People in small kitchens want hot, sealed sandwiches without a stove or an oven. They need an electric sandwich maker for the counter that closes on two filled sandwiches, browns both sides, seals the edges and cuts each sandwich corner to corner. It is used daily, often left alone while it works, and put away in a cupboard. Molten cheese and crumbs get everywhere, so the cooking surfaces must come off for washing at the sink, without tools. Steam and spills must do no harm. The user needs one hand free to load it, so the upper half must stay open by itself.

It is sold where sockets follow IS 1293, and must comply with IEC 60335-1 and 60335-2-9.

| Subject | Target or limit |
|---|---|
| Yearly volume | 200,000 |
| Supply | 230 V, 50 Hz, 6 A earthed plug to IS 1293 |
| Bread | two slices side by side or in line, each 100 x 120 mm |
| Room for the filled sandwich | 18 mm thick or more |
| Time from cold to two toasted sandwiches | 12 min at most |
| Size closed, without cord and its sleeve | 260 x 260 x 105 mm at most |
| Mass | 2.0 kg at most |
| Force parting the handles while it cooks | 100 N, staying shut |
| Room for the fingers at the handle | 25 mm deep over a width of 90 mm |
| Upper half when open | past upright, 115 degrees at most; no tipping, even with the lower cooking surface removed |
| Push backward on the open handle, lower half held | 20 N without damage |
| Thumb force to free a cooking surface | 20 N at most |
| Live parts | out of reach with the cooking surfaces removed |
| Temperature control fails | supply cut for good, by itself |

# The design

**What the bread and the hand ask for**

The swelling sandwich pushes at the middle of the plates, 79 mm in front of the hinge. The closure sits 216 mm in front of it. A parting force of 100 N at the handles therefore means 100 x 216 / 79 = 273 N on the plates, and the hinge carries the other 173 N.

A 20 N push on the open handle acts 225 mm from the hinge. Shared by two hinges, that is 20 x 225 / 2 = 2,250 Nmm each; the open lid's own weight adds about 160, which makes some 2,400. These two cases size the closure and the hinges. Heat, water and the sink decide most of the rest.

**Two slices in 260 mm**

Slices in line would take at least 2 x 100 = 200 mm of depth. A handle with finger room needs about 80 mm more and the hinge about 20 mm, which makes 300 mm. Side by side, the slices take 200 mm of width and only 120 mm of depth, so I lay them that way.

The plate is 232 x 130.4 mm. Each slice gets 103.7 mm between the middle rib and the rim, measured at the land. Four triangular pockets lie 8 mm below the land and 11.5 mm below the rim. Ribs between them close to 0.2 mm and cut the bread. Their crests stop 2 mm short of the rim, which leaves the steam a way along it.

**A plate for the sink, a heater that stays**

A heater cast into the plate would conduct best, but its live contacts would then go into the sink and be plugged in again hot and wet. I keep the heater in the shell and let the plate lie on it.

Each half has a 6.5 mm tubular heater of 375 W in a 150 x 65 mm loop. The plate's back has a groove of 4 mm radius for it. The skirt stays 0.3 mm clear of the pan below, so bread pressure goes through the tube and improves the contact. Together the heaters draw 750 / 230 = 3.3 A. The plates weigh roughly 0.3 kg each, so warming them by 165 K takes 0.6 x 900 x 165 = 89 kJ, or two minutes.

The plates are die-cast A380 aluminium with a 2.25 mm wall and PTFE on the face. The back stays bare for heat and earth.

**Holding a plate that comes out without tools**

Two tapered lugs at the rear enter windows in a steel strip. One front lug snaps under a steel tongue, which overlaps it by 2.2 mm. A thumb slider draws the tongue back 4 mm. The plate then tilts and slides out. Screws would need a tool, and a snap moulded in the shell's brittle material would break.

**Shells that sit behind 500 °C**

The heater's sheath may reach about 500 °C. A drawn pan of 0.5 mm steel carries it and reflects heat, with about 22 mm of air behind its middle. It is of aluminised steel, because the zinc on a galvanised pan would melt at 420 °C, 80 K below the sheath's heat. The heater's live ends turn down through it, to keep them from a finger when the plate is out. The shell may still reach 150 °C, an estimate to be tested. Common thermoplastics soften there, so shells, handle covers and sliders are phenolic. A hand would burn, so both shells also need an insulating lining, sized by test, that soaks up no water and leaves the base's drains open; it will warm the wiring. Some leads run within 3 mm of the shell, so its thickness, its fixing and a new way for the leads have to be worked out together.

Phenolic asks for draft, 2.5 mm walls, stout screw bosses and no snaps. Compression moulding suits the shells at this volume. Holes that point sideways, for the cord and the wire guard, are drilled afterwards.

**Staying shut, and staying open**

The latch has to spring, which phenolic cannot do. It is a separate hook of glass-filled nylon, hung on two 3 mm pins in the lid's handle. Its 2.5 mm leg bends as a bead passes the edge of a ledge in the lower handle. At 100 N the leg sees 100 x 8.4 / (27 x 2.5² / 6) = 30 MPa in bending and 1.5 MPa in tension.

The hinge axis lies in the plane where the plates meet. With the axis 10 mm lower, the ribs would be a further 10 x sin 5° = 0.9 mm out of line at 5 degrees before closing.

Each hinge is a pair of 2 mm steel leaves on a shouldered rivet. A heel on the lid's leaf meets the rear edge of the base's leaf at 104 degrees. The push then tries to lift the leaf's front. Its own screws are only about 4 mm from the edge it tips on, so a toe reaches under the pan's rear screw, 17 mm away. That screw sees at most 2,400 / 17 = 141 N.

The open lid, about 0.8 kg, has its centre of mass some 36 mm behind the rear pads. With its plate out, the base has about 0.6 kg some 94 mm in front of them: 56 against 29 kg·mm. The rear feet bulge from the back wall to reach that far.

**Heat control and wiring**

A 190 °C thermostat on a leaf spring presses against the lower plate. A 240 °C fuse in the live lead lies under the pan's raised centre. One of each serves both halves. Four leads cross the hinge in a glass sleeve inside a close-wound wire guard.

The cord's PVC is rated at 105 °C, so it is clamped in the hinge bay behind a bulkhead. Its cores are crimped to silicone leads just inside.

**Made and bought**

- Moulded phenolic: shells, covers, sliders, clamps.
- Injection-moulded: latch.
- Die-cast: plates.
- Drawn: pans.
- Progressive dies: hinge leaves, tongues, clips and the thermostat spring, each of one thickness with holes clear of the bends.
- Pierced and bent from slit coil: the strips that take the plates' rear lugs.
- Cold-headed: hinge rivets.
- Coiled: slider springs and wire guard.
- Bought: heaters, thermostat, fuse, lamps, cord, crimps, screws, latch pins and foot pads.

**Order of assembly**

1. Fit pads, grommet, cord and lamps.
2. Rivet the hinges on the bench and screw them to both shells.
3. Fit the wire guard, draw the harness through, crimp and clamp.
4. Build each pan with its heater; add thermostat and fuse to the lower one.
5. Hang the latch on its pins.
6. Connect the leads with the pans on edge, lay in the strips and screw the pans down.
7. Screw on the covers with their sliders; the lid's cover also shuts in the latch pins.
8. Click in the plates; test earth, insulation and heating.

**Check against the brief**

- Volume: met; every process above suits 200,000 a year.
- Supply: met, 3.3 A through a 6 A plug.
- Bread: met, 103.7 x 124.5 mm at the land.
- Sandwich room: met, 23 mm between pocket floors and 20 mm at the raised stars.
- Time, browning, sealed edges and the corner-to-corner cut: to be tested.
- Size: met, 233 x 235.5 x 94 mm.
- Mass: met as modelled, about 1.7 kg of the 2.0 allowed; the linings, cut-out and switches must fit into the other 0.3 kg.
- 100 N at the handles: to be tested. The latch's 31 MPa is modest, but the peak at the leg's 1 mm inner corner, its creep when warm and the pan's sag under 273 N are open.
- Finger room: met, 35 mm at the middle and 29.8 mm at the ends of the 90 mm.
- Open lid: met by the sums above, 104 degrees.
- 20 N push: to be tested on the leaves and the screws' hold in phenolic.
- Thumb force: to be tested; I estimate 9 to 17 N.
- Live parts: to be tested.
- Steam and spills: to be tested. The base drains, and the pans' openings over live parts are raised, but a 0.5 mm gap stays open round the thermostat, and so do the slots round the heaters' ends; if water or cheese reaches the live tabs or pins below, these gaps need heat-proof seals.
- Daily use: to be tested on the latch's leg and bead and on the leads that flex in the wire guard.
- Safety standards: missed. The shells' heat, a failed control and a missing plate each stand in the way.
- Failed control: missed. The fuse opens for good, but the plate may reach about 420 °C first, which would ruin its coating, give off harmful fumes and could set bread alight. A second cut-out that never resets must press on the plate itself, its setting found by test. The plate's second pad would suit it, but the fuse lies there, so a place for both and a spring for the cut-out have to be worked out.

Nothing senses a missing plate, and the sheath then runs hotter; without the lower plate, the thermostat has nothing to press on either. That can start a fire, so a switch must cut the upper heater while its plate is out, and another must cut both heaters while the lower plate is out. This need is missed too: where the switches sit, how a plate presses them and what keeps steam and cheese out of them have to be worked out.

Some weak spots stay open. The fuse may sit at 160 to 180 °C in normal use; its maker must confirm that it lasts at the heat measured there. The cord's crimps may reach 100 °C, close to the PVC's limit. The lining will heat both further; if the crimps pass 105 °C, the cord must be of silicone rubber. The pan's aluminium coating under the heater seats needs a long heat test. The latch's click is unproven; if it fails or wears away, the bead and leg must be reshaped. The product does not stand on its rear for storage, so it goes into the cupboard flat.

The model that follows lacks the linings, the cut-out and the plate switches, and all three hold up its release. Next:

1. Insulate the shells; measure their outside, the fuse and the crimps.
2. Add the cut-out and let the control fail.
3. Add the switches and try each half without its plate.

design.py (build123d, millimetres) builds the pieces and their assembly, and ends with product, the parts list, where each made piece names the folder of its shop programs. Its other words: bodies: what moves as one, the first standing still; joins: how the copies of a body hold; joints: a tree, each at 0 in the pose drawn; after: joints that move first; holds_by: the pair that keeps a setting, or hand, or load; stops: copies that meet at the end of a range; followers: pushed along until they touch; springs: their two ends; cables: drawn only; order: each copy with the way it comes from, and how far; show: about six seconds of the product at work; comes_out: pulls right out; flexes: a piece that bends as the hinge; limbs: a latch, tab or flap that bends as part of its piece; yearly: how many are made in a year; spec: the ratings, loads, sizes and flows of such a product; turn: leaves its place by turning. Part 1 of 2:

FILE: design.py
"""Two-slice sandwich toaster with removable plates, 230 V 750 W.

Each half is drawn as the base lies: z = 0 where the plates meet, the hinge toward +y.
"""
from functools import cache
from math import atan2, cos, degrees, radians, tan

from build123d import *


# Layout
SPLIT_Z, HINGE_Y, LID_OPEN = 51, 79, 104
PLAY = 0.25

# Shells
WALL, SHELL_DRAFT, EDGE_R = 2.5, 2, 5
HALF_W, WIDEST_Y, SIDE_R = 116.5, 4, 350
FRONT_Y, FRONT_R, REAR_Y, REAR_R = -146, 116, 84.5, 19
HANDLE_Z, RIM_Z, STEP_Y = -2.5, -11, -66
GRIP_FRONT, GRIP_FRONT_R, GRIP_REAR, GRIP_REAR_R = -129.5, 94, -94.5, 165
GRIP_END_R, GRIP_FLARE = 13, (1.6, 12.5, 125)  # toward the outside: growth, end radius, rear radius
CROWN = [(-150, -13), (-121, -23.5), (-98, -30), (-70, -35.5), (-20, -41), (30, -42.5), (90, -43)]
CROWN_R, CROWN_Z = 500, CROWN[-1][1]
NOTCH_X, NOTCH_Y, KEEPER_Y, LEDGE_Y, LEDGE_Z = 14, -132.5, -130.5, -141, -13.5
FOOT_D, PAD_D, PAD_H = 17, 16, 2
FRONT_FOOT = (78.5, -50, -23, 23)  # x, y, top, taper
REAR_FOOT = (62, 77, RIM_Z, 2)  # bulges from the rear wall, against tipping with the lid open and a plate out
FEET = [(s * x, *rest) for x, *rest in (FRONT_FOOT, REAR_FOOT) for s in (-1, 1)]
BOSS_D, PILOT_D, SCREW_HOLE, PAN_HOLE = 7, 2.5, 3.2, 3.6  # ST2.9 screws with a cutting flute, for phenolic
PILOT_L, SCREW_L, COVER_SCREW_L = 7, 13, 9.5  # under a wider lead-in, so that the core pins stay stout
BULKHEAD_Y = 65  # wall that shuts the wiring off from the hinge bay
DRAIN_D, DRAIN_X = 4, 87
BASE_DRAINS = [(7, -DRAIN_X, 0), (7, DRAIN_X, 0), (DRAIN_D, 0, 55), (DRAIN_D, 0, 73)]  # under the pan's, and at the lowest points

# Cooking plates
PLATE_X, PLATE_Y, PLATE_WALL, SKIRT_Z = 116, 65.2, 2.25, -8.2
BASIN_X, BASIN_Y, LAND_Z, FLOOR_Z = 106.5, 63.2, -3.5, -11.5
RIB_FLANK = [(2.9, LAND_Z - 0.3), (1.9, LAND_Z), (0.6, -0.1)]
SLICE_X, POCKET_R, POCKET_SLOPE = 54, 6, 9.5
POCKET = [(8.5, -53), (92.5, -53), (8.5, 49)]
STAR, STAR_TIPS, STAR_H = (35, -26), [(22, -39), (62, -39), (22, 10)], 1.5
LUG_X, LUG_W, LUG_TAPER, LUG_Y, LUG_Z = 45, 13, 2.5, 68.5, -6  # rear lugs
STEAM_GAP, STEAM_DEPTH = 2, 1.8  # between the ribs' ends and the rim
PLATE_TILT, PLATE_PULL = 18, 25  # a released plate is tilted, then drawn out of its retainer strip

# Handle covers and plate catches
COVER_Z = HANDLE_Z - WALL
COVER_SCREWS = [(-83.5, -72.5), (83.5, -72.5), (-26.5, -72.5), (-30, -134), (30, -134)]
SLIDER_R, SLIDER_Y, SLIDER_TOP, TRAVEL = 14.5, -68.8, -1.6, 4
NECK_W, NECK_Y, SPIGOT_L, NECK_PILOT, TONGUE_HOLE = 7, -75, 4, 1.9, 2.5  # ST2.2 tapping screw
NOSE_Y, NOSE_Z, RAMP_ANGLE = -66.3, -6.3, 60
TONGUE_T, TONGUE_Z, CRANK_Y, WING_X, WING_Y = 1, -10, -70.4, 11, -72.2
CATCH_SPRING_D, CATCH_SPRING_WIRE, CATCH_SPRING_L = 6, 0.5, 10
SHOULDER_Y = NECK_Y - NECK_W / 2
SEAT_Y, CATCH_Z = SHOULDER_Y - CATCH_SPRING_L, TONGUE_Z - TONGUE_T / 2

# Latch
LATCH_Y, LATCH_Z, LATCH_W, LATCH_T, BARREL_R, LATCH_OPEN = -137, -10.5, 27, 2.5, 4, 153
LEDGE_R, LEDGE_OFFSET = -LATCH_Z - LEDGE_Z, 3.5  # the ledge's underside is a cam of 8 degrees about the shut latch's pin
LEG_Y, HOOK_Z, BEAD, TAB_TIP = -6.5, -24.8, (1.3, -23.4), (4.2, -31.5)  # from the pin
HEEL_W, HEEL_Z = 6, -4  # the latch's inward stop
PIN_D, PIN_L, PIN_X = 3, 10, 9  # an ISO 2338 pin in each end of the barrel, from PIN_X outward

# Hinges, retainer strips and wire guard
LEAF_T, LEAF_R, LEAF_Z, LEAF_X, LEAF_FRONT, LEAF_REAR = 2, 3, -9.8, 72, 67, 77.5
LEAF_TOE = [(LEAF_X, 69), (67.5, 65), (67.5, 54.5), (77, 54.5), (86, LEAF_FRONT)]  # reaches under the pan's rear screw
EAR_R, EAR_GAP, LID_EAR_X, HEEL_R = 6.5, 0.4, 91.5, 10.5
BASE_EAR_X = LID_EAR_X + LEAF_T + EAR_GAP
LEAF_SCREWS = [(76.6, 71.6), (84, 71.6)]  # set a little in from the bend
RIVET_HEAD, RIVET_SHOULDER, RIVET_SHANK, RIVET_TAIL = (7.5, 2.5), 5, 4, (6, 1.2)
LID_EYE, BASE_EYE = RIVET_SHOULDER + 0.2, RIVET_SHANK + 0.1
STRIP_T, STRIP_R, STRIP_X, STRIP_Y, STRIP_REAR, STRIP_Z, STRIP_FRONT = 0.8, 1, 78.5, 66, 72, -2.5, 55.5
STRIP_CORNER = 1.5
WINDOW_W, WINDOW_Y = LUG_W + 2 * LUG_TAPER + 1, STRIP_Y - 2
GUARD_D, GUARD_WIRE = 7.5, 0.7
SOCKET, SOCKET_D, SOCKET_DEPTH, SOCKET_BLOCK = (26, 69.5, -15), 7.8, 8, (21, 12)  # the mouth that takes the guard's end
PASSAGE_D, PASSAGE_DEPTH, PASSAGE_X = 6, 27, 50  # the harness's way on from there

# Pans, heaters and electrical parts
PAN_T, PAN_Z, PAN_FLOOR, PAN_Y, BOWL_X, BOWL_Y, BOWL_SLOPE = 0.5, -8.5, -22.75, 65, 103, 53.5, 35
PAN_FRONT_SCREWS, PAN_REAR_SCREWS = [(-55, -59), (55, -59)], [(-72, 59), (72, 59)]
TUBE_D, LOOP_X, LOOP_Y, LOOP_R, HEATER_Z, END_X, END_R = 6.5, 75, 32.5, 15, -17.5, 12, 8
GROOVE_R = 4  # takes a loop that lies 0.5 off, by heat or by its bending
DECK_X, DECK_Y, DECK_Z, SEAT_Z = 56, 22.5, -16.75, HEATER_Z - TUBE_D / 2  # the pan's raised centre, and the heater's seats
SEATS = [(-LOOP_X + 4, 0, 20, 15), (LOOP_X - 4, 0, 20, 15), (0, -LOOP_Y, 20, 14), (0, LOOP_Y, 56, 14)]  # x, y, length, width
END_SLOTS, SLOT_W = [((s * END_X, LOOP_Y), (s * (END_X + 4.5), LOOP_Y)) for s in (-1, 1)], TUBE_D + 0.5
DECK_UNDER, STRIP_SEAT = DECK_Z - PAN_T, PAN_Z - PAN_T - STRIP_T
M3_HOLE, WASHER_T, TAG_T = 3.4, 0.5, 0.8
CLIP_R, CLIP_T, CLIP_W, CLIP_HOLE_X, CLIP_FOOT, CLIP_WRAP, CLIP_TAIL = TUBE_D / 2, 0.8, 10, 8, 11.5, 100, 2
CLIP_SQUEEZE = 0.3  # its saddle is formed so much lower than the tube, so that the screw presses the sheath on the earthed pan
CLIP_LEG = CLIP_R - 2 * CLIP_T - CLIP_SQUEEZE
FUSE, FUSE_D, FUSE_L = (-22, 0), 7, 32  # the clip squeezes its soft sleeve
SENSOR_X, SENSOR_Z, SENSOR_D, SENSOR_H, SENSOR_RISE, TAB_T = 27, -15.5, 16, 12.5, 1.5, 0.5
FLANGE_Y, FLANGE_T, FLANGE_HOLE, FLANGE_RIVET = (-12.25, 12.25), 0.5, 3.1, (3, 5.3, 1.8)  # KSD301 bracket; rivet: shank, head, its height
ARM_T, ARM_W, ARM_R, ARM_FOOT_X, ARM_SCREW_X, ARM_ROOT_X, ARM_ANGLE = 0.3, 14, 1.5, -8.5, -4, 0.5, 15  # the thermostat's leaf spring
ARM_DROP, ARM_HEAD = SENSOR_RISE + FLANGE_RIVET[2], (24, 34)
ARM_Z, ARM_SWING = DECK_UNDER - ARM_DROP, round(degrees(atan2(SENSOR_RISE, SENSOR_X - ARM_ROOT_X)), 1)
POST_D, POST_Z = 6, SENSOR_Z - SENSOR_H - 2  # stops the thermostat when a finger presses it down
EARTH = (-3, 12)
LAMPS, LAMP_D, LAMP_L, LAMP_Z = [(-45, -73), (45, -73)], 8, 20, -31
CORD_D, CORD_X, CORD_Z, GROMMET_D = 6.5, -30, -29, 10
INNER_Z = CORD_Z + 1.2  # the cord's hole in the bulkhead; its drill passes over the clamp's rib
ENTRY = [(CORD_Z, GROMMET_D, 5), (INNER_Z, CORD_D + 0.5, 24)]  # height, diameter and depth from the rear wall
CLAMP_Y, CLAMP_PITCH, CLAMP_T, CORD_GAP = 50, 16, 4, 5
WIRE_D, HARNESS_GAP = 1.8, 2.1  # four wires abreast in their sleeve are 2.6 high
CLAMP_Z = CORD_Z + CORD_GAP / 2
HARNESS_CLAMP, CORD_CLAMP = (PASSAGE_X, CLAMP_Y), (CORD_X, 72)  # the cord's is in the cool hinge bay
SPLICE_D, SPLICE_L, SPLICE_X, SPLICE_Y, SPLICE_SEAT = 4.5, 25, -9, 59, -37.5  # the cord's cores end here, low on the bulkhead
SPLICES = [(SPLICE_X, SPLICE_Y, SPLICE_SEAT + (k + 0.5) * SPLICE_D) for k in range(3)]
PLUG = (-70, 215)

# Where the two halves stand
BASE = Pos(0, 0, SPLIT_Z)
LID = BASE * Pos(0, HINGE_Y) * Rot(-LID_OPEN, 0, 0) * Pos(0, -HINGE_Y) * Rot(0, 180, 0)
HALVES, DOWN = (BASE, LID), (0, 0, -1)
LATCH = LID * Pos(0, LATCH_Y, LATCH_Z) * Rot(0, 180, 0) * Rot(-LATCH_OPEN, 0, 0)
GUARD_RUN = (LID * Pos(SOCKET)).position - (BASE * Pos(SOCKET)).position  # with the lid open, the sockets face each other
GUARD_AIM, GUARD_L = GUARD_RUN.normalized(), GUARD_RUN.length + 2 * SOCKET_DEPTH
GUARD_END = Vector(SOCKET) - GUARD_AIM * SOCKET_DEPTH


def rect(x0, x1, y0, y1, r=0):
    with BuildSketch() as s:
        with Locations(((x0 + x1) / 2, (y0 + y1) / 2)):
            Rectangle(abs(x1 - x0), abs(y1 - y0))
        if r:
            fillet(s.vertices(), r)
    return s.sketch


def discs(d, places):
    with BuildSketch() as s:
        with Locations(*places):
            Circle(d / 2)
    return s.sketch


def drafted(sketch, z0, z1, draft=1):
    """The sketch at z0, narrowing toward z1."""
    solids = [Solid.extrude_taper(f if f.normal_at().Z > 0 else -f, (0, 0, abs(z1 - z0)), draft) for f in sketch.faces()]
    return [Pos(0, 0, z0) * (s if z1 > z0 else s.mirror(Plane.XY)) for s in solids]


def bore(places, d, top, depth):
    """Holes from top downward in the part that is being built."""
    with Locations(*[(x, y, top - depth / 2) for x, y in places]):
        Cylinder(d / 2, depth, mode=Mode.SUBTRACT)


def pilots(places, top, reach):
    """Stepped holes for tapping screws that reach so far into their bosses."""
    depth = reach + 0.6
    bore(places, PILOT_D, top, depth)
    bore(places, SCREW_HOLE, top, depth - PILOT_L)


def drill(holes):
    """Holes with a point of 118 degrees in the part that is being built; each is its mouth, its way, its diameter and its depth."""
    for at, along, d, depth in holes:
        add(Plane(at, z_dir=along) * turned([(0, -1), (d / 2, -1), (d / 2, depth), (0, depth + 0.3 * d)]), mode=Mode.SUBTRACT)


def barrel_plan(half_w, y0, y1, r=0):
    """Two bowed sides between two straight ends."""
    with BuildSketch() as s:
        add(rect(-half_w - 1, half_w + 1, y0, y1))
        for side in (-1, 1):
            with Locations(Location((side * (half_w - SIDE_R), WIDEST_Y), 90)):
                Circle(SIDE_R, mode=Mode.INTERSECT)
        if r:
            fillet(s.vertices(), r)
    return s.sketch


def shell_plan(inset=0):
    centre = FRONT_Y + FRONT_R
    with BuildSketch() as s:
        add(discs(2 * (FRONT_R - inset), [(0, centre)]))
        add(rect(-2 * HALF_W, 2 * HALF_W, STEP_Y + 14, REAR_Y))
        add(barrel_plan(HALF_W - inset, FRONT_Y - 1, REAR_Y - inset), mode=Mode.INTERSECT)
        fillet(s.vertices().sort_by(Axis.Y)[-2:], REAR_R - inset)
        fillet(s.vertices().filter_by_position(Axis.Y, -90, -40), 100 - inset)
    return s.sketch


def grip_plan(grow=0, end_r=GRIP_END_R, rear_r=GRIP_REAR_R):
    """The hand opening; smaller radii make it longer."""
    with BuildSketch() as s:
        add(discs(2 * (GRIP_FRONT_R + grow), [(0, GRIP_FRONT + GRIP_FRONT_R)]))
        add(discs(2 * (rear_r - grow), [(0, GRIP_REAR + rear_r)]), mode=Mode.SUBTRACT)
        fillet(s.vertices(), end_r + grow)
    return s.sketch


@cache
def shell_body(inset=0):
    """The solid form of a shell, or with inset the room inside it."""
    deep = 45
    with BuildPart() as p:
        with BuildSketch(Plane.YZ):
            with BuildLine():
                crown = Spline([(y, z + inset) for y, z in CROWN])
                Polyline(crown @ 1, (CROWN[-1][0], 5), (CROWN[0][0], 5), crown @ 0)
            make_face()
        axis = Axis((0, 0, CROWN_R + CROWN_Z), (0, 1, 0))
        add(revolve(axis=axis, revolution_arc=40, mode=Mode.PRIVATE).rotate(axis, -20))
        add(drafted(shell_plan(inset), HANDLE_Z, HANDLE_Z - deep, SHELL_DRAFT), mode=Mode.INTERSECT)
        fillet(p.faces().filter_by(GeomType.REVOLUTION)[0].edges(), EDGE_R - inset)
        for z, grow, *radii in ((HANDLE_Z, 0), (COVER_Z - 0.5, 0.05), (HANDLE_Z - deep, *GRIP_FLARE)):
            with BuildSketch(Plane.XY.offset(z)):
                add(grip_plan(inset + grow, *radii))
        loft(ruled=True, mode=Mode.SUBTRACT)
        if not inset:
            fillet(p.faces().filter_by(GeomType.REVOLUTION)[0].inner_wires()[0].edges(), 1.2)
    return p.part


def feet(inset=0):
    """Tapered hollow feet, or with inset their hollows."""
    z = PAD_H - SPLIT_Z
    return [drafted(discs(FOOT_D + 2 * (top - z) * tan(radians(taper)) - 2 * inset / cos(radians(taper)), [(x, y)]),
                    top, z + inset, taper)[0] for x, y, top, taper in FEET]


def clamp_screws(x, y):
    return [(x + s * CLAMP_PITCH / 2, y) for s in (-1, 1)]


def clamp_saddle(x, y, gap):
    """Two bosses, and between them the rib on which a cable is squeezed."""
    low, rib = CROWN_Z - 1, rect(x - CLAMP_PITCH / 2, x + CLAMP_PITCH / 2, y - 1.5, y + 1.5)
    return drafted(discs(BOSS_D + 1, clamp_screws(x, y)), low, CLAMP_Z) + drafted(rib, low, CLAMP_Z - gap)


def splice_rack():
    """A wall keeps the cord's splices against the bulkhead, and a step keeps them off the wet floor"""
    low, x0, x1, wall = CROWN_Z - 1, SPLICE_X - 10, SPLICE_X + 3, SPLICE_Y - SPLICE_D / 2
    return (drafted(rect(x0, x1, wall - 3, wall), low, SPLICE_SEAT + 3 * SPLICE_D + 1)
            + drafted(rect(x0, x1, wall - 1, BULKHEAD_Y - 2), low, SPLICE_SEAT))


def rim_step():
    """Behind the handle the rim drops to make room for plate and pan."""
    return drafted(rect(-2 * HALF_W, 2 * HALF_W, STEP_Y, 2 * REAR_Y), 0, RIM_Z, 3)[0]


def socket_block():
    """Holds the wire guard's end and aims it 25 degrees to the rear; its face is square to the guard"""
    (length, width), turn = SOCKET_BLOCK, degrees(atan2(GUARD_AIM.Y, GUARD_AIM.X))
    with BuildPart() as p:
        add(drafted(Pos(*SOCKET[:2]) * Rot(0, 0, turn) * rect(3 - length, 3, -width / 2, width / 2, 1), CROWN_Z - 1, STRIP_SEAT))
        split(bisect_by=Plane(SOCKET, z_dir=GUARD_AIM), keep=Keep.BOTTOM)
    return p.part


@cache
def shell():
    """What base and lid have in common: wall, stepped rim, bulkhead and bosses."""
    low, leaf_seat = CROWN_Z - 1, LEAF_Z - LEAF_T
    pocket = drafted(offset(leaf_plan(BASE_EAR_X), 0.2), LEAF_Z + 1, leaf_seat)[0]  # locates a hinge leaf
    with BuildPart() as inside:
        add(drafted(discs(BOSS_D + 1.2, COVER_SCREWS), low, COVER_Z))
        for x, y in PAN_FRONT_SCREWS:  # these bosses reach under the plate's skirt and carry the bread's force
            add(drafted(rect(x - 4, x + 4, -PLATE_Y, y + 4), low, PAN_Z - PAN_T))
        add(drafted(rect(-HALF_W, HALF_W, BULKHEAD_Y - 3.8, BULKHEAD_Y), 3 - SPLIT_Z, STRIP_SEAT))
        add([pocket, pocket.mirror(Plane.YZ)], mode=Mode.SUBTRACT)
        add([socket_block(), *clamp_saddle(*HARNESS_CLAMP, HARNESS_GAP)])
        for x, y in PAN_REAR_SCREWS:  # these bosses run fully into the bulkhead
            add(drafted(rect(x - 4, x + 4, y - 4, BULKHEAD_Y - 1), low, leaf_seat))
        for s in (-1, 1):  # hinge blocks
            add(drafted(rect(s * LEAF_X, s * (LID_EAR_X - 1), BULKHEAD_Y - 2.5, LEAF_REAR - 1, 2), low, leaf_seat))
        add(drafted(rect(-2, 2, GRIP_REAR, SEAT_Y + 4), low, CATCH_Z - CATCH_SPRING_D / 2 - 0.5))  # rib under the spring
        # Walls of the latch notch
        add(drafted(rect(-NOTCH_X - WALL - 0.7, NOTCH_X + WALL + 0.7, FRONT_Y - 5, GRIP_FRONT + 5), low, HANDLE_Z + 1))
        add(shell_body(WALL / 2), mode=Mode.INTERSECT)
    with BuildPart() as p:
        add(shell_body())
        add(shell_body(WALL), mode=Mode.SUBTRACT)
        add(rim_step(), mode=Mode.SUBTRACT)
        add(inside.part)
        pilots(COVER_SCREWS, COVER_Z, COVER_SCREW_L - WALL + 0.4)
        pilots(PAN_FRONT_SCREWS, PAN_Z - PAN_T, SCREW_L - PAN_T)
        pilots(PAN_REAR_SCREWS, leaf_seat, SCREW_L - PAN_Z + leaf_seat)
        pilots([(s * x, y) for x, y in LEAF_SCREWS for s in (-1, 1)], leaf_seat, SCREW_L - LEAF_T)
        pilots(clamp_screws(*HARNESS_CLAMP), CLAMP_Z, SCREW_L - CLAMP_T)
    return p.part


def shell_holes(in_base):
    """Drilled after moulding: the guard's socket and the harness's passage; in the base also the cord entry"""
    holes = [(SOCKET, tuple(-GUARD_AIM), d, depth) for d, depth in ((SOCKET_D, SOCKET_DEPTH), (PASSAGE_D, PASSAGE_DEPTH))]
    if in_base:
        holes += [((CORD_X, REAR_Y, z), (0, -1, 0), d, depth) for z, d, depth in ENTRY]
    return holes


@cache
def keeper_ramp():
    """The sloping notch that turns a hanging latch outward and leads it to its ledge."""
    with BuildPart() as p:
        with BuildSketch(Plane.YZ):
            Polygon((FRONT_Y - 5, RIM_Z), (LEDGE_Y, RIM_Z), (KEEPER_Y, HANDLE_Z), (KEEPER_Y, 0), (FRONT_Y - 5, 0), align=None)
        extrude(amount=2 * NOTCH_X, both=True)
        add(drafted(rect(-NOTCH_X - 0.5, NOTCH_X + 0.5, FRONT_Y - 4, GRIP_FRONT), 0, LEDGE_Z), mode=Mode.INTERSECT)
    return p.part


def base_moulding():
    with BuildPart() as inside:  # for the cord and the thermostat
        add([*clamp_saddle(*CORD_CLAMP, CORD_GAP), *splice_rack(), *drafted(discs(POST_D, [(SENSOR_X, 0)]), CROWN_Z - 1, POST_Z)])
        add(shell_body(WALL / 2), mode=Mode.INTERSECT)
    with BuildPart() as p:
        add(feet())
        add(shell_body(WALL / 2), mode=Mode.SUBTRACT)
        add([shell(), inside.part])
        add(feet(WALL), mode=Mode.SUBTRACT)
        pilots(clamp_screws(*CORD_CLAMP), CLAMP_Z, SCREW_L - CLAMP_T)
        for d, x, y in BASE_DRAINS:
            bore([(x, y)], d, PAN_FLOOR, SPLIT_Z / 2)
        add(keeper_ramp(), mode=Mode.SUBTRACT)
        with BuildSketch(Plane.YZ):  # room for the hook, under and in front of the ledge
            add(rect(LEDGE_Y, GRIP_FRONT + 5, -30, LEDGE_Z + 3))
            add(discs(2 * LEDGE_R, [(LATCH_Y - LEDGE_OFFSET, -LATCH_Z)]), mode=Mode.SUBTRACT)
            add(rect(FRONT_Y - 5, LEDGE_Y, -30, RIM_Z))
        room = extrude(amount=2 * NOTCH_X, both=True, mode=Mode.PRIVATE)
        add(room & drafted(rect(-NOTCH_X - 1, NOTCH_X + 1, FRONT_Y - 4, GRIP_REAR), -31, 0)[0], mode=Mode.SUBTRACT)
    return p.part


def make_base():
    with BuildPart() as p:
        add(base_moulding())
        drill(shell_holes(True))
    return p.part


def latch_notch():
    return drafted(rect(-NOTCH_X - 0.5, NOTCH_X + 0.5, FRONT_Y - 5, NOTCH_Y + PLAY), -31, 0)[0]


def pin_beds():
    """Under the cover: each latch pin is laid in here and pushed through the cheek into the latch"""
    x = NOTCH_X + WALL + 0.2
    return [drafted(rect(s * x, s * (x + PIN_L + 0.6), LATCH_Y - 1.8, LATCH_Y + 1.8), HANDLE_Z + 0.5, LATCH_Z - PIN_D / 2 - 0.15)[0]
            for s in (-1, 1)]

def lid_moulding():
    with BuildPart() as p:
        add(drafted(discs(LAMP_D + 9, LAMPS), CROWN_Z, LAMP_Z + WALL, 3))  # lamp seats
        add(drafted(rect(-NOTCH_X - PIN_L, NOTCH_X + PIN_L, FRONT_Y - 5, GRIP_FRONT + 5), CROWN_Z, COVER_Z))
        add(shell_body(WALL / 2), mode=Mode.INTERSECT)
        add(shell())
        add([latch_notch(), *pin_beds()], mode=Mode.SUBTRACT)
        # Slots from the lid's top meet the beds, so the latch pulls its pins against the solid cheeks
        slots = rect(-NOTCH_X - WALL - 1.2, NOTCH_X + WALL + 1.2, LATCH_Y - 2.05, LATCH_Y + 2.05)
        add(drafted(slots, -31, LATCH_Z + PIN_D / 2 + 0.15), mode=Mode.SUBTRACT)
        add(drafted(discs(LAMP_D + 5, LAMPS), LAMP_Z - 6, LAMP_Z, 5), mode=Mode.SUBTRACT)
        bore(LAMPS, LAMP_D, LAMP_Z + 5, 10)
    return p.part


def make_lid():
    with BuildPart() as p:
        add(lid_moulding())
        drill(shell_holes(False))
    return p.part

def make_handle_cover():
    runner_z, pocket_z, half = TONGUE_Z + 0.2, CATCH_Z - CATCH_SPRING_D / 2, CATCH_SPRING_D / 2 + PLAY
    with BuildSketch() as plan:
        add(shell_plan(WALL + PLAY + 0.1))
        add(rect(-HALF_W, HALF_W, STEP_Y, REAR_Y), mode=Mode.SUBTRACT)
        add(grip_plan(WALL + PLAY + 0.1), mode=Mode.SUBTRACT)
        add(rect(-NOTCH_X - WALL - PLAY, NOTCH_X + WALL + PLAY, FRONT_Y, GRIP_FRONT + 10), mode=Mode.SUBTRACT)
        fillet([v for v in plan.vertices() if abs(v.X) < 20 or v.Y > STEP_Y - 0.1], 1.2)
    with BuildSketch() as recess:
        with Locations((0, SLIDER_Y - TRAVEL + PLAY + 5)):
            SlotCenterToCenter(10, 2 * (SLIDER_R + PLAY), rotation=90)
    with BuildPart() as p:
        add(Pos(0, 0, COVER_Z) * plan.sketch)
        extrude(amount=WALL)
        fillet(p.edges().group_by(Axis.Z)[-1], 0.7)
        # Skirt, recess floor, runners, stops and spring pocket
        add(drafted(rect(-102, 102, STEP_Y - 2.2, STEP_Y), COVER_Z, RIM_Z))
        add(drafted(rect(-SLIDER_R - 3, SLIDER_R + 3, SEAT_Y - 1, STEP_Y - 0.5, 1), COVER_Z, COVER_Z - 2))
        for s in (-1, 1):
            add(drafted(rect(s * (WING_X - 3), s * WING_X, SHOULDER_Y - TRAVEL - 1, STEP_Y - 1), COVER_Z, runner_z))
            add(drafted(rect(s * (WING_X - 5), s * (WING_X + 1), WING_Y - 0.1, STEP_Y - 1), COVER_Z, RIM_Z - 1))
        add(drafted(rect(-half - 2.2, half + 2.2, SEAT_Y - 2.2, SEAT_Y + 3), COVER_Z, pocket_z))
        add(drafted(rect(-half - 0.1, half + 0.1, SEAT_Y - 0.1, SEAT_Y + 5), pocket_z, COVER_Z - 2), mode=Mode.SUBTRACT)
        # The slider's recess, the notch for the plate's lug, and the slot for the slider's neck
        add(Pos(0, 0, COVER_Z) * recess.sketch)
        extrude(amount=WALL, mode=Mode.SUBTRACT)
        add(drafted(rect(-LUG_W / 2 - 0.7, LUG_W / 2 + 0.7, CRANK_Y - TRAVEL - 0.5, STEP_Y + 2), pocket_z, HANDLE_Z), mode=Mode.SUBTRACT)
        with BuildSketch(Plane.XY.offset(COVER_Z)):
            with Locations((0, NECK_Y)):
                SlotCenterToCenter(2 * TRAVEL, NECK_W + 2 * PLAY, rotation=90)
        extrude(amount=-2, mode=Mode.SUBTRACT)
        end = PIN_X + PIN_L + 0.3
        for s in (-1, 1):  # fingers that keep the latch pins from backing out
            add(drafted(rect(s * end, s * (end + 5), LATCH_Y - 1.45, LATCH_Y + 1.45), COVER_Z, LATCH_Z - 1))
        with Locations(*[(x, y, HANDLE_Z) for x, y in COVER_SCREWS]):  # ISO 7050 ST2.9 heads
            CounterSinkHole(SCREW_HOLE / 2, 3.1, WALL + 0.1, 90)
    return p.part


def make_slider():
    with BuildPart() as p:
        with BuildSketch(Plane.XY.offset(COVER_Z)):
            with Locations((0, SLIDER_Y)):
                Circle(SLIDER_R)
            add(rect(-SLIDER_R, SLIDER_R, SLIDER_Y, 0), mode=Mode.SUBTRACT)
        extrude(amount=SLIDER_TOP - COVER_Z, taper=3)
        fillet(p.edges().group_by(Axis.Z)[-1], 1)
        with BuildSketch(Plane.XY.offset(SLIDER_TOP)):
            for k, length in enumerate((21.5, 19, 14)):
                with Locations((0, SLIDER_Y - 3.6 - 3 * k)):
                    SlotOverall(length, 1.5)
        extrude(amount=0.5, taper=20)
        add(drafted(discs(NECK_W, [(0, NECK_Y)]), COVER_Z, TONGUE_Z))
        for d, depth in ((TONGUE_HOLE, 1), (NECK_PILOT, 6.1)):  # lead-in and pilot
            bore([(0, NECK_Y)], d, TONGUE_Z + depth, depth)
    return p.part


def bent_strip(points, t, r):
    """The section of a strip along its middle line, bent with inside radius r."""
    with BuildSketch() as s:
        with BuildLine():
            FilletPolyline(*points, radius=r + t / 2)
        trace(line_width=t)
    return s.sketch


def tongue_plan(tip):
    """Spring spigot, two wings, and the nose out to tip."""
    spigot = CATCH_SPRING_D / 2 - CATCH_SPRING_WIRE - 0.3
    with BuildSketch() as s:
        add([rect(-spigot, spigot, SHOULDER_Y - SPIGOT_L, WING_Y), rect(-WING_X, WING_X, SHOULDER_Y, WING_Y),
             rect(-LUG_W / 2, LUG_W / 2, WING_Y, tip)])
        fillet(s.vertices(), TONGUE_T / 2)
    return s.sketch


def make_catch_tongue():
    """The cranked steel catch under a slider."""
    crank, nose = CRANK_Y + TONGUE_T / 2, NOSE_Z + TONGUE_T / 2
    with BuildPart() as p:
        with BuildSketch(Plane.YZ):
            add(bent_strip([(SHOULDER_Y - SPIGOT_L, CATCH_Z), (crank, CATCH_Z), (crank, nose), (NOSE_Y, nose)], TONGUE_T, TONGUE_T))
        extrude(amount=WING_X, both=True)
        with BuildSketch():
            add(tongue_plan(NOSE_Y))
        extrude(amount=2 * TONGUE_Z, mode=Mode.INTERSECT)
        bore([(0, NECK_Y)], TONGUE_HOLE, TONGUE_Z, TONGUE_T)
    return p.part


def pocket_plan(inset, r):
    with BuildSketch() as s:
        Polygon(*POCKET, align=None)
        if inset:
            offset(amount=-inset, kind=Kind.INTERSECTION)
        fillet(s.vertices(), r)
    return s.sketch


def four(shape):
    """A pocket's feature in all four pockets."""
    pair = [shape, shape.rotate(Axis((SLICE_X, 0, 0), (0, 0, 1)), 180)]
    return pair + [s.mirror(Plane.YZ) for s in pair]


def pocket(wall=0):
    """A pocket, or with wall its bulge on the plate's back."""
    grow = wall * tan(atan2(LAND_Z - FLOOR_Z, POCKET_SLOPE) / 2)
    with BuildPart() as p:
        for z, inset, r in ((LAND_Z, 0, POCKET_R), (FLOOR_Z, POCKET_SLOPE, 2.5)):
            with BuildSketch(Plane.XY.offset(z - wall)):
                add(pocket_plan(inset - grow, r + grow))
        loft(ruled=True)
        fillet(p.edges().group_by(Axis.Z)[0], 3 + wall / 2)
    return p.part


def star():
    centre = Vector(STAR)
    arms = [Vector(tip) - centre for tip in STAR_TIPS]
    corners = [c for a, b in zip(arms, arms[1:] + arms[:1]) for c in (centre + a, centre + (a.normalized() + b.normalized()).normalized() * 2.4)]
    return Pos(0, 0, FLOOR_Z) * Solid.make_loft([Wire.make_polygon(corners), Vertex(*STAR, STAR_H)], ruled=True)


def ridge(width, root, tip, draft):
    """A ridge on the plate's back that follows the heater, this wide at its tip"""
    outer, inner = [rect(-LOOP_X - e, LOOP_X + e, -LOOP_Y - e, LOOP_Y + e, LOOP_R + e)
                    for e in (width / 2 + (root - tip) * tan(radians(draft)), -width / 2)]
    return drafted(outer, root, tip, draft)[0] - drafted(inner, tip, root, draft)


def make_cooking_plate():
    diagonal = degrees(atan2(POCKET[1][0] - POCKET[2][0], POCKET[2][1] - POCKET[1][1]))
    clip_top = SEAT_Z + TUBE_D + CLIP_T
    with BuildPart() as saddles:  # under the pockets the heater's groove is deeper
        add(ridge(10, FLOOR_Z, HEATER_Z + 1, 8))
        add(Compound(four(drafted(pocket_plan(POCKET_SLOPE - 2.5, 4), FLOOR_Z - 0.2, HEATER_Z, 8)[0])), mode=Mode.INTERSECT)
    outline, ribs_end = [rect(e - BASIN_X, BASIN_X - e, e - BASIN_Y, BASIN_Y - e, 6 - e) for e in (0, STEAM_GAP)]
    with BuildPart() as basin:
        add(drafted(outline, 0, LAND_Z, 15))
        fillet(basin.edges().group_by(Axis.Z)[0], 1)
        add(four(pocket()))
        land = basin.faces().filter_by(Plane.XY).filter_by_position(Axis.Z, LAND_Z - 0.1, LAND_Z + 0.1)[0]
        fillet([e for w in land.inner_wires() for e in w.edges()], 2)
        add(four(star()), mode=Mode.SUBTRACT)
        for x, angle in ((0, 0), (SLICE_X, diagonal), (-SLICE_X, -diagonal)):  # bevelled ribs that cut and seal
            with BuildSketch(Pos(x, 0) * Rot(0, 0, angle) * Plane.XZ.location) as rib:
                Polygon(*RIB_FLANK, *[(-u, z) for u, z in RIB_FLANK[::-1]], align=None)
                fillet(rib.vertices().filter_by_position(Axis.X, -2, 2), 0.7)
            extrude(amount=PLATE_X, both=True, mode=Mode.SUBTRACT)
        add(drafted(outline, 0, -STEAM_DEPTH, 15)[0] - drafted(ribs_end, -STEAM_DEPTH, 0, 15))
    with BuildPart() as hollow:
        add(drafted(barrel_plan(PLATE_X - PLATE_WALL, PLATE_WALL - PLATE_Y, PLATE_Y - PLATE_WALL, 4), SKIRT_Z, LAND_Z - PLATE_WALL, 8))
        fillet(hollow.edges().group_by(Axis.Z)[-1], 0.8)
        with BuildSketch() as wings:  # the wide side rims are cored out
            with Locations((BASIN_X + 3.3, WIDEST_Y), (-BASIN_X - 3.3, WIDEST_Y)):
                SlotOverall(46, 4, rotation=90)
        add(drafted(wings.sketch, SKIRT_Z, -PLATE_WALL, 6))
        fillet(hollow.edges().group_by(Axis.Z)[-1], 0.8)
    with BuildPart() as p:
        add(drafted(barrel_plan(PLATE_X, -PLATE_Y, PLATE_Y, 6), SKIRT_Z, 0, 3))
        fillet(p.edges().group_by(Axis.Z)[-1], 0.7)
        add(hollow.part, mode=Mode.SUBTRACT)
        add(four(pocket(PLATE_WALL)))
        add([saddles.part, ridge(5.2, LAND_Z - 2, HEATER_Z + TUBE_D / 2 - 0.5, 2)])
        # One pad bears on the thermostat, the other heats the pan over the fuse
        add(drafted(discs(SENSOR_D, [(-SENSOR_X, 0), (SENSOR_X, 0)]), FLOOR_Z - 0.5, SENSOR_Z, 15))
        add(basin.part, mode=Mode.SUBTRACT)
        loop = (Pos(0, 0, HEATER_Z + TUBE_D / 2 - GROOVE_R) * rect(-LOOP_X, LOOP_X, -LOOP_Y, LOOP_Y, LOOP_R)).wire()
        with BuildSketch(Plane(loop @ 0, x_dir=(0, 0, -1), z_dir=loop % 0)):
            Circle(GROOVE_R)
        sweep(path=loop, mode=Mode.SUBTRACT)
        for s in (-1, 1):  # room for the heater's clips
            add(drafted(rect(s * (LOOP_X - 7), s * (LOOP_X + 7), -CLIP_W / 2 - 1.5, CLIP_W / 2 + 1.5), HEATER_Z, clip_top + 0.3, 8), mode=Mode.SUBTRACT)
        add([front_lug(), *[Pos(x, 0) * rear_lug() for x in (-LUG_X, LUG_X)]])
        add(skirt_reliefs(), mode=Mode.SUBTRACT)
    return p.part


def skirt_reliefs():
    """The rear skirt passes over the pan's screws as the plate is drawn out"""
    return [drafted(rect(x - 5, x + 5, PLATE_Y - 4, PLATE_Y + 2), SKIRT_Z, LUG_Z, 8)[0] for x, _ in PAN_REAR_SCREWS]


def rear_lug():
    """Tapered, so that it finds its window"""
    half = [(LUG_W / 2 + LUG_TAPER, PLATE_Y - 2), (LUG_W / 2 + LUG_TAPER, STRIP_Y), (LUG_W / 2, LUG_Y)]
    with BuildSketch() as s:
        Polygon(*half, *[(-x, y) for x, y in half[::-1]], align=None)
        fillet(s.vertices(), 1)
    return drafted(s.sketch, SKIRT_Z, LUG_Z)[0]


def front_lug():
    """Its underside is a steep ramp that pushes the catch aside as the plate is pressed home."""
    heel_y, tip_z = NOSE_Y + 0.5, NOSE_Z - 0.5
    low = tip_z - (heel_y + LUG_Y) * tan(radians(RAMP_ANGLE))
    with BuildPart() as p:
        with BuildSketch(Plane.YZ):
            Polygon((0, low), (0, NOSE_Z), (-LUG_Y, NOSE_Z), (-LUG_Y, tip_z), (heel_y, low), align=None)
        extrude(amount=LUG_W, both=True)
        add(drafted(rect(-LUG_W / 2, LUG_W / 2, -LUG_Y - 1, 1 - PLATE_Y), NOSE_Z, low - 1, 2), mode=Mode.INTERSECT)
    return p.part


def make_latch():
    """Drawn as it hangs when shut, about its pin. The leg springs 0.7 as the bead clicks past the ledge's edge."""
    wall, (bead_y, _), (tip_y, tip_z) = NOTCH_Y - LATCH_Y, BEAD, TAB_TIP
    outer, under = LEG_Y - LATCH_T, HOOK_Z - LATCH_T
    # Open, the leg's shoulder lies on the notch's back wall
    back = [tuple(Vector(y, z).rotate(Axis.Z, LATCH_OPEN))[:2] for y, z in ((0, -1), (wall - 0.1, 3), (wall + 0.05, 10))]
    rounded = {(outer, under): LATCH_T + 1, (bead_y, under): 1, (bead_y + 2.3, HOOK_Z): 1.5, BEAD: 2, (LEG_Y, HOOK_Z): 1, (LEG_Y, -9): 3}
    with BuildSketch() as side:
        Polygon(*back, (outer, -9), (outer, under), (bead_y, under), (tip_y - LATCH_T, tip_z - 1), (tip_y + 0.1, tip_z - 1),
                (bead_y + 2.3, HOOK_Z), BEAD, (bead_y - 4, HOOK_Z), (LEG_Y, HOOK_Z), (LEG_Y, -9), (0, -2), align=None)
        for corner, r in rounded.items():
            fillet(side.vertices().sort_by_distance(corner)[0], r)
        Circle(BARREL_R)
    with BuildSketch() as heel:  # meets the notch's back wall, so that the hanging tab lands on the keeper's ramp
        Polygon((0, 0), (0, HEEL_Z + 0.5), (wall - 0.2, HEEL_Z), (wall - 0.2, HEEL_Z + 1.2), (0.9 * BARREL_R, 0), align=None)
    with BuildPart() as p:
        extrude(Plane.YZ * side.sketch, LATCH_W / 2, dir=(1, 0, 0))
        draft(p.faces().filter_by(Plane.YZ, reverse=True), Plane.YZ, 0.6)
        extrude(Plane.YZ * heel.sketch, HEEL_W / 2, dir=(1, 0, 0))
        mirror(about=Plane.YZ)
        with BuildSketch(Plane.XZ):  # rounded finger tab
            with BuildLine():
                tab = ThreePointArc((-LATCH_W / 2 - 1, HOOK_Z - 0.5), (0, tip_z), (LATCH_W / 2 + 1, HOOK_Z - 0.5))
                Polyline(tab @ 1, (LATCH_W, 20), (-LATCH_W, 20), tab @ 0)
            make_face()
        extrude(amount=40, both=True, mode=Mode.INTERSECT)
        for d, floor in ((PIN_D + 0.3, PIN_X - 0.2), (PIN_D - 0.6, 0)):  # a socket for each pin, and a core between them
            add([Plane.YZ * drafted(discs(d, [(0, 0)]), s * LATCH_W / 2, s * floor, 0.6)[0] for s in (-1, 1)], mode=Mode.SUBTRACT)
    return p.part


def ear_plan(on_lid):
    """A hinge ear above its bend, in y and z. The lid's has a heel, the open stop"""
    root, stop = LEAF_Z + LEAF_R, HINGE_Y - LEAF_REAR
    with BuildSketch() as heel:
        Polygon((0, stop), (0.5 * EAR_R, -0.84 * EAR_R), (HEEL_R, -stop), (HEEL_R, stop), align=None)
        fillet(heel.vertices().group_by(Axis.X)[-1], 0.5)
    with BuildSketch() as s:
        Polygon((LEAF_FRONT, root), (LEAF_REAR, root), (LEAF_REAR, 0), (HINGE_Y - 0.75 * EAR_R, 0.64 * EAR_R), (LEAF_FRONT, root + 3), align=None)
        with Locations((HINGE_Y, 0)):
            Circle(EAR_R)
            if on_lid:
                add(Rot(0, 0, 90 - LID_OPEN) * heel.sketch)
            Circle((LID_EYE if on_lid else BASE_EYE) / 2, mode=Mode.SUBTRACT)
    return s.sketch


def leaf_plan(bend_x):
    with BuildSketch() as s:
        Polygon(*LEAF_TOE, (bend_x, LEAF_FRONT), (bend_x, LEAF_REAR), (LEAF_X, LEAF_REAR), align=None)
        fillet(s.vertices().filter_by_position(Axis.X, 0, LEAF_TOE[-1][0]), 2)
    return s.sketch


def flange_plan(bend_x):
    return leaf_plan(bend_x) - discs(SCREW_HOLE, [*LEAF_SCREWS, PAN_REAR_SCREWS[1]])


def hinge_leaf(on_lid, side):
    ear_x = LID_EAR_X if on_lid else BASE_EAR_X
    with BuildPart() as p:
        extrude(Pos(0, 0, LEAF_Z) * flange_plan(ear_x - LEAF_R), LEAF_T, dir=(0, 0, -1))
        revolve(p.faces().sort_by(Axis.X)[-1], Axis((ear_x - LEAF_R, 0, LEAF_Z + LEAF_R), (0, -1, 0)), 90)
        extrude(Plane.YZ.offset(ear_x) * ear_plan(on_lid), LEAF_T, dir=(1, 0, 0))
    return p.part if side > 0 else p.part.mirror(Plane.YZ)


def make_base_leaf_right():
    return hinge_leaf(False, 1)


def make_base_leaf_left():
    return hinge_leaf(False, -1)


def make_lid_leaf_right():
    return hinge_leaf(True, -1)


def make_lid_leaf_left():
    return hinge_leaf(True, 1)


def rivet_shank():
    """Radius and height of head, shoulder and shank. The lid's ear turns on the shoulder."""
    (head_d, head_h), step = RIVET_HEAD, LEAF_T + 2 * EAR_GAP
    return [(0, -head_h), (head_d / 2 - 0.6, -head_h), (head_d / 2, 0.6 - head_h), (head_d / 2, 0), (RIVET_SHOULDER / 2, 0),
            (RIVET_SHOULDER / 2, step), (RIVET_SHANK / 2, step), (RIVET_SHANK / 2, step + LEAF_T)]


def turned(profile):
    with BuildPart() as p:
        with BuildSketch(Plane.XZ):
            Polygon(*profile, align=None)
        revolve(axis=Axis.Z)
    return p.part


def make_hinge_rivet():
    shank, r = rivet_shank(), RIVET_TAIL[0] / 2
    end = shank[-1][1]
    top = end + RIVET_TAIL[1]
    return turned([*shank, (r, end), (r, top - 0.4), (r - 0.4, top), (0, top)])


def make_retainer_strip():
    """Z section: the foot lies under the pan, and windows in the web take the plate's lugs"""
    foot, web, top = PAN_Z - PAN_T - STRIP_T / 2, STRIP_Y + STRIP_T / 2, STRIP_Z - STRIP_T / 2
    with BuildPart() as p:
        with BuildSketch(Plane.YZ):
            add(bent_strip([(STRIP_FRONT, foot), (web, foot), (web, top), (STRIP_REAR, top)], STRIP_T, STRIP_R))
        extrude(amount=STRIP_X, both=True)
        fillet(p.edges().filter_by(Axis.Z).group_by(Axis.Y)[-1], STRIP_CORNER)
        with BuildSketch(Plane.XY.offset(LUG_Z)):
            add([rect(x - WINDOW_W / 2, x + WINDOW_W / 2, WINDOW_Y, STRIP_REAR, 0.4) for x in (-LUG_X, LUG_X)])
        extrude(amount=-5, mode=Mode.SUBTRACT)
        bore(PAN_REAR_SCREWS, PAN_HOLE, PAN_Z, 3)
    return p.part


def pan_form(t=0):
    """All that lies under the pan's face, or with t under its back."""
    grow = t * tan(radians(90 - BOWL_SLOPE) / 2)
    with BuildPart() as p:
        extrude(Pos(0, 0, PAN_Z - t) * barrel_plan(PLATE_X - t, -PAN_Y - 10, PAN_Y + 10), 30, dir=(0, 0, -1))
        fillet(p.edges().group_by(Axis.Z)[-1].filter_by(GeomType.CIRCLE), 2 - t)
        bowl = rect(-BOWL_X - grow, BOWL_X + grow, -BOWL_Y - grow, BOWL_Y + grow, 14 + grow)
        add(drafted(bowl, PAN_Z - t, PAN_FLOOR - t, BOWL_SLOPE), mode=Mode.SUBTRACT)
        levels = p.faces().filter_by(Plane.XY).sort_by(Axis.Z)
        fillet(levels[1].edges(), 3 + t)
        fillet(p.faces().filter_by(Plane.XY).sort_by(Axis.Z)[-1].inner_wires()[0].edges(), 3 - t)
        # The raised centre and the heater's seats; they also keep spills from the holes over live parts
        for top, r, (x, y, length, width) in [(DECK_Z, 8, (0, 0, 2 * DECK_X, 2 * DECK_Y)), *[(SEAT_Z, 5, seat) for seat in SEATS]]:
            root = Pos(x, y) * rect(grow - length / 2, length / 2 - grow, grow - width / 2, width / 2 - grow, r - grow)
            add(drafted(root, PAN_FLOOR - t, top - t, BOWL_SLOPE))
        floor, *tops = p.faces().filter_by(Plane.XY).sort_by(Axis.Z)[1:-1]
        fillet([e for w in floor.inner_wires() for e in w.edges()], 1.5 + t)
        fillet([e for f in tops for e in f.edges()], 2 - t)
    return p.part

def pan_holes(in_base):
    """Diameter, x, y and z of each hole. Only the base's pan has drains and takes thermostat and fuse."""
    holes = [(PAN_HOLE, x, y, PAN_Z) for x, y in PAN_FRONT_SCREWS + PAN_REAR_SCREWS] + [(4.5, *EARTH, DECK_Z)]
    holes += [(M3_HOLE, s * (LOOP_X - CLIP_HOLE_X), 0, SEAT_Z) for s in (-1, 1)]
    if in_base:
        holes += [(SENSOR_D + 1, SENSOR_X, 0, DECK_Z), *[(DRAIN_D, s * DRAIN_X, 0, PAN_FLOOR) for s in (-1, 1)]]
        holes += [(M3_HOLE, *at, DECK_Z) for at in ((ARM_SCREW_X, 0), (FUSE[0] + CLIP_HOLE_X, FUSE[1]))]
    return holes


def pan(in_base):
    with BuildPart() as p:
        add(pan_form())
        add(pan_form(PAN_T), mode=Mode.SUBTRACT)
        with BuildSketch(Plane.XZ):
            add([rect(-2 * HALF_W, 2 * HALF_W, RIM_Z + 0.2, 0), rect(-BOWL_X - 2, BOWL_X + 2, 2 * PAN_FLOOR, 0)])
        extrude(amount=PAN_Y, both=True, mode=Mode.INTERSECT)
        with BuildSketch():  # notch for the plate's front lug
            add(rect(-LUG_W / 2 - 1.5, LUG_W / 2 + 1.5, -PAN_Y - 2, 2 - PAN_Y, 1))
        extrude(amount=RIM_Z, mode=Mode.SUBTRACT)
        for d, x, y, z in pan_holes(in_base):
            bore([(x, y)], d, z + 1, 2)
        with BuildSketch(Plane.XY.offset(SEAT_Z)):
            for a, b in END_SLOTS:
                SlotCenterPoint((Vector(a) + Vector(b)) / 2, b, SLOT_W)
        extrude(amount=1, both=True, mode=Mode.SUBTRACT)
    return p.part


def make_base_pan():
    return pan(True)


def make_lid_pan():
    return pan(False)

def arm_plan(longer=0):
    """The leaf from above; its blank is longer between foot and head."""
    x, (length, width) = SENSOR_X + longer, ARM_HEAD
    with BuildSketch() as s:
        add([rect(ARM_FOOT_X, x, -ARM_W / 2, ARM_W / 2), rect(x - length / 2, x + length / 2, -width / 2, width / 2, 7)])
        fillet(s.vertices().group_by(Axis.X)[0], 1.5)
    return s.sketch


def arm_holes(longer=0):
    return [(M3_HOLE, ARM_SCREW_X, 0), (SENSOR_D + 0.5, SENSOR_X + longer, 0), *[(FLANGE_HOLE, SENSOR_X + longer, y) for y in FLANGE_Y]]


def make_sensor_spring():
    """Carries the thermostat, presses it on the plate and earths its cap; drawn as the plate holds it down"""
    foot, head = DECK_UNDER - ARM_T / 2, ARM_Z - ARM_T / 2
    knee = ARM_ROOT_X + ARM_DROP / tan(radians(ARM_ANGLE))
    with BuildPart() as p:
        with BuildSketch(Plane.XZ):
            add(bent_strip([(ARM_FOOT_X, foot), (ARM_ROOT_X, foot), (knee, head), (SENSOR_X + ARM_HEAD[0], head)], ARM_T, ARM_R))
        extrude(amount=ARM_HEAD[1], both=True)
        with BuildSketch():
            add(arm_plan())
        extrude(amount=2 * ARM_Z, mode=Mode.INTERSECT)
        for d, x, y in arm_holes():
            bore([(x, y)], d, DECK_Z, 2 * ARM_DROP)
    return p.part


def clip_plan(end):
    with BuildSketch() as s:
        add(rect(end, CLIP_FOOT, -CLIP_W / 2, CLIP_W / 2))
        fillet(s.vertices().group_by(Axis.X)[-1], 1.5)
    return s.sketch


def make_fuse_clip():
    """Holds the sleeved fuse, or a heater's side, along y on z = 0 against the pan; a heater can grow away from its leg"""
    r = CLIP_R
    with BuildPart() as p:
        with BuildSketch():
            add(clip_plan(r + 2 * CLIP_T))
            add(discs(M3_HOLE, [(CLIP_HOLE_X, 0)]), mode=Mode.SUBTRACT)
        extrude(amount=CLIP_T)
        revolve(p.faces().sort_by(Axis.X)[0], Axis((r + 2 * CLIP_T, 0, 2 * CLIP_T), (0, 1, 0)), 90)
        extrude(p.faces().sort_by(Axis.Z)[-1], CLIP_LEG)
        leg, tube = p.faces().sort_by(Axis.Z)[-1], Axis((0, 0, r - CLIP_SQUEEZE), (0, -1, 0))
        revolve(leg, tube, CLIP_WRAP)
        extrude(leg.rotate(tube, CLIP_WRAP), CLIP_TAIL)
    return p.part


def make_cord_clamp():
    """A bar that squeezes the cord onto its saddle"""
    with BuildPart() as p:
        with BuildSketch():
            SlotCenterToCenter(CLAMP_PITCH, 9)
        extrude(amount=CLAMP_T, taper=2)
        bore([(-CLAMP_PITCH / 2, 0), (CLAMP_PITCH / 2, 0)], SCREW_HOLE, CLAMP_T, CLAMP_T)
    return p.part


def coil(d, wire, length):
    return turned([(d / 2 - wire, 0), (d / 2, 0), (d / 2, length), (d / 2 - wire, length)])


def make_catch_spring():
    return coil(CATCH_SPRING_D, CATCH_SPRING_WIRE, CATCH_SPRING_L)


def make_wire_guard():
    # A close-wound coil, straight with the lid open. Its ends are held in sockets that point rearward,
    # so as the lid shuts it bows itself 9 mm to the rear and passes 2 mm behind the retainer strips.
    return coil(GUARD_D, GUARD_WIRE, GUARD_L)


# Bought parts

def screw(d, length, head_d, head_h, countersunk=False):
    r, big = d / 2, head_d / 2
    top = 0 if countersunk else head_h
    head = [(r, r - big), (big, 0)] if countersunk else [(r, 0), (big, 0), (big, 0.5 * top), (0.85 * big, 0.8 * top), (0.6 * big, top)]
    with BuildPart() as p:
        add(turned([(0, -length), (r - 0.5, -length), (r, 0.7 - length), *head, (0, top)]))
        for plane in (Plane.XZ, Plane.YZ):  # cross recess
            with BuildSketch(plane):
                Polygon((-0.58 * big, top), (-0.4, top - 1.6), (0.4, top - 1.6), (0.58 * big, top), align=None)
            extrude(amount=0.35, both=True, mode=Mode.SUBTRACT)
    return p.part


def nut(d, flats, h):
    with BuildPart() as p:
        with BuildSketch():
            RegularPolygon(flats / 2, 6, major_radius=False)
            Circle(d / 2, mode=Mode.SUBTRACT)
        extrude(amount=h)
    return p.part


def make_heater():
    """The loop's ends dip through the pan and carry ceramic seals and pins"""
    with BuildPart() as p:
        with BuildLine() as path:
            FilletPolyline((0, -LOOP_Y), (LOOP_X, -LOOP_Y), (LOOP_X, LOOP_Y), (2 * END_X, LOOP_Y), radius=LOOP_R)
            FilletPolyline((2 * END_X, LOOP_Y, 0), (END_X, LOOP_Y, 0), (END_X, LOOP_Y, -END_R - 3), radius=END_R)
        with BuildSketch(Plane((0, -LOOP_Y, 0), z_dir=(1, 0, 0))):
            Circle(TUBE_D / 2)
        sweep(path=path.wire())
        add(Pos(END_X, LOOP_Y, -END_R - 3) * turned([(0, 0), (0, -7), (1, -7), (1, -3), (2.6, -3), (2.6, 0)]))
        mirror(about=Plane.YZ)
    return p.part


def make_thermostat():
    """KSD301 with a fixed bracket behind its cap and flat 4.8 tabs; the sensing face is z = 0"""
    with BuildPart() as p:
        with BuildSketch(Plane.XY.offset(ARM_Z - ARM_T - SENSOR_Z)):
            Circle(SENSOR_D / 2 + 1.5)
            SlotCenterToCenter(2 * FLANGE_Y[1], 9, rotation=90)
            add(discs(FLANGE_HOLE, [(0, y) for y in FLANGE_Y]), mode=Mode.SUBTRACT)
        extrude(amount=-FLANGE_T)
        Cylinder(SENSOR_D / 2, SENSOR_H, align=(Align.CENTER, Align.CENTER, Align.MAX))
        with Locations((0, 0, TAB_T / 2 - SENSOR_H)):
            Box(2 * SENSOR_D, 4.8, TAB_T)
    return p.part


def make_flange_rivet():
    (d, head_d, head_h), grip = FLANGE_RIVET, ARM_T + FLANGE_T
    head = [(d / 2, 0), (head_d / 2, 0), (0.42 * head_d, 0.45 * head_h), (0.25 * head_d, 0.85 * head_h), (0, head_h)]
    return turned([(r, -grip - z) for r, z in head[::-1]] + head)


def make_fuse():
    """The sleeve covers the link and both crimps."""
    half = [(FUSE_D / 2, FUSE_L / 2 - 3), (1, FUSE_L / 2), (0, FUSE_L / 2)]
    return turned([(r, -z) for r, z in half[::-1]] + half)


def washer(bore_d, d, t=WASHER_T):
    return turned([(bore_d / 2, 0), (d / 2, 0), (d / 2, t), (bore_d / 2, t)])


def make_cord_splice():
    """A butt crimp in its sleeve, about its middle."""
    return Pos(0, 0, -SPLICE_L / 2) * washer(WIRE_D, SPLICE_D, SPLICE_L)


def make_earth_lug():
    with BuildPart() as p:
        with BuildSketch():
            Circle(4.5)
            add(rect(-2, 2, 0, 12))
            Circle(2.15, mode=Mode.SUBTRACT)
        extrude(amount=-TAG_T)
    return p.part


def make_lamp():
    r = LAMP_D / 2 - 0.1
    with BuildPart() as p:
        add(turned([(0, -2.5), (r, -2.2), (r + 1.4, -1), (r + 1.4, 0), (r, 0), (r, WALL), (r + 0.5, WALL), (r - 0.3, WALL + 4),
                    (r - 0.3, LAMP_L), (0, LAMP_L)]))
        with Locations((-2, 0, LAMP_L + 1), (2, 0, LAMP_L + 1)):
            Cylinder(0.5, 2)
    return p.part


def make_grommet():
    r, bore_r = GROMMET_D / 2, CORD_D / 2
    return turned([(bore_r, -WALL - 2), (r, -WALL - 2), (r + 0.8, -WALL), (r, -WALL), (r, 0), (r + 2, 0), (r + 2, 2), (r, 2), (bore_r + 1, 18), (bore_r, 18)])


def make_plug():
    with BuildPart() as p:
        with BuildSketch() as plan:
            Polygon((-26, 0), (26, 0), (0, 52), align=None)
            fillet(plan.vertices(), 9)
        extrude(amount=18)
        fillet(p.edges().group_by(Axis.Z)[0], 3)
        for x, y, d, length in ((-9.55, 10, 5.1, 16), (9.55, 10, 5.1, 16), (0, 32.2, 7.1, 20.5)):
            with Locations((x, y, 18 + length / 2)):
                Cylinder(d / 2, length)
    return p.part


def point(half, x, y, z):
    return list((half * Pos(x, y, z)).position)


def way(half, x, y, z):
    return list(Vector(point(half, x, y, z)) - half.position)


if __name__ == "__main__":
    plate, cover, slider, tongue, strip = make_cooking_plate(), make_handle_cover(), make_slider(), make_catch_tongue(), make_retainer_strip()
    heater, clip, rivet, lamp, lug = make_heater(), make_fuse_clip(), make_hinge_rivet(), make_lamp(), make_earth_lug()
    catch_spring, pad = make_catch_spring(), turned([(0, 0), (0, -PAD_H), (PAD_D / 2 - 1.1, -PAD_H), (PAD_D / 2, 0)])
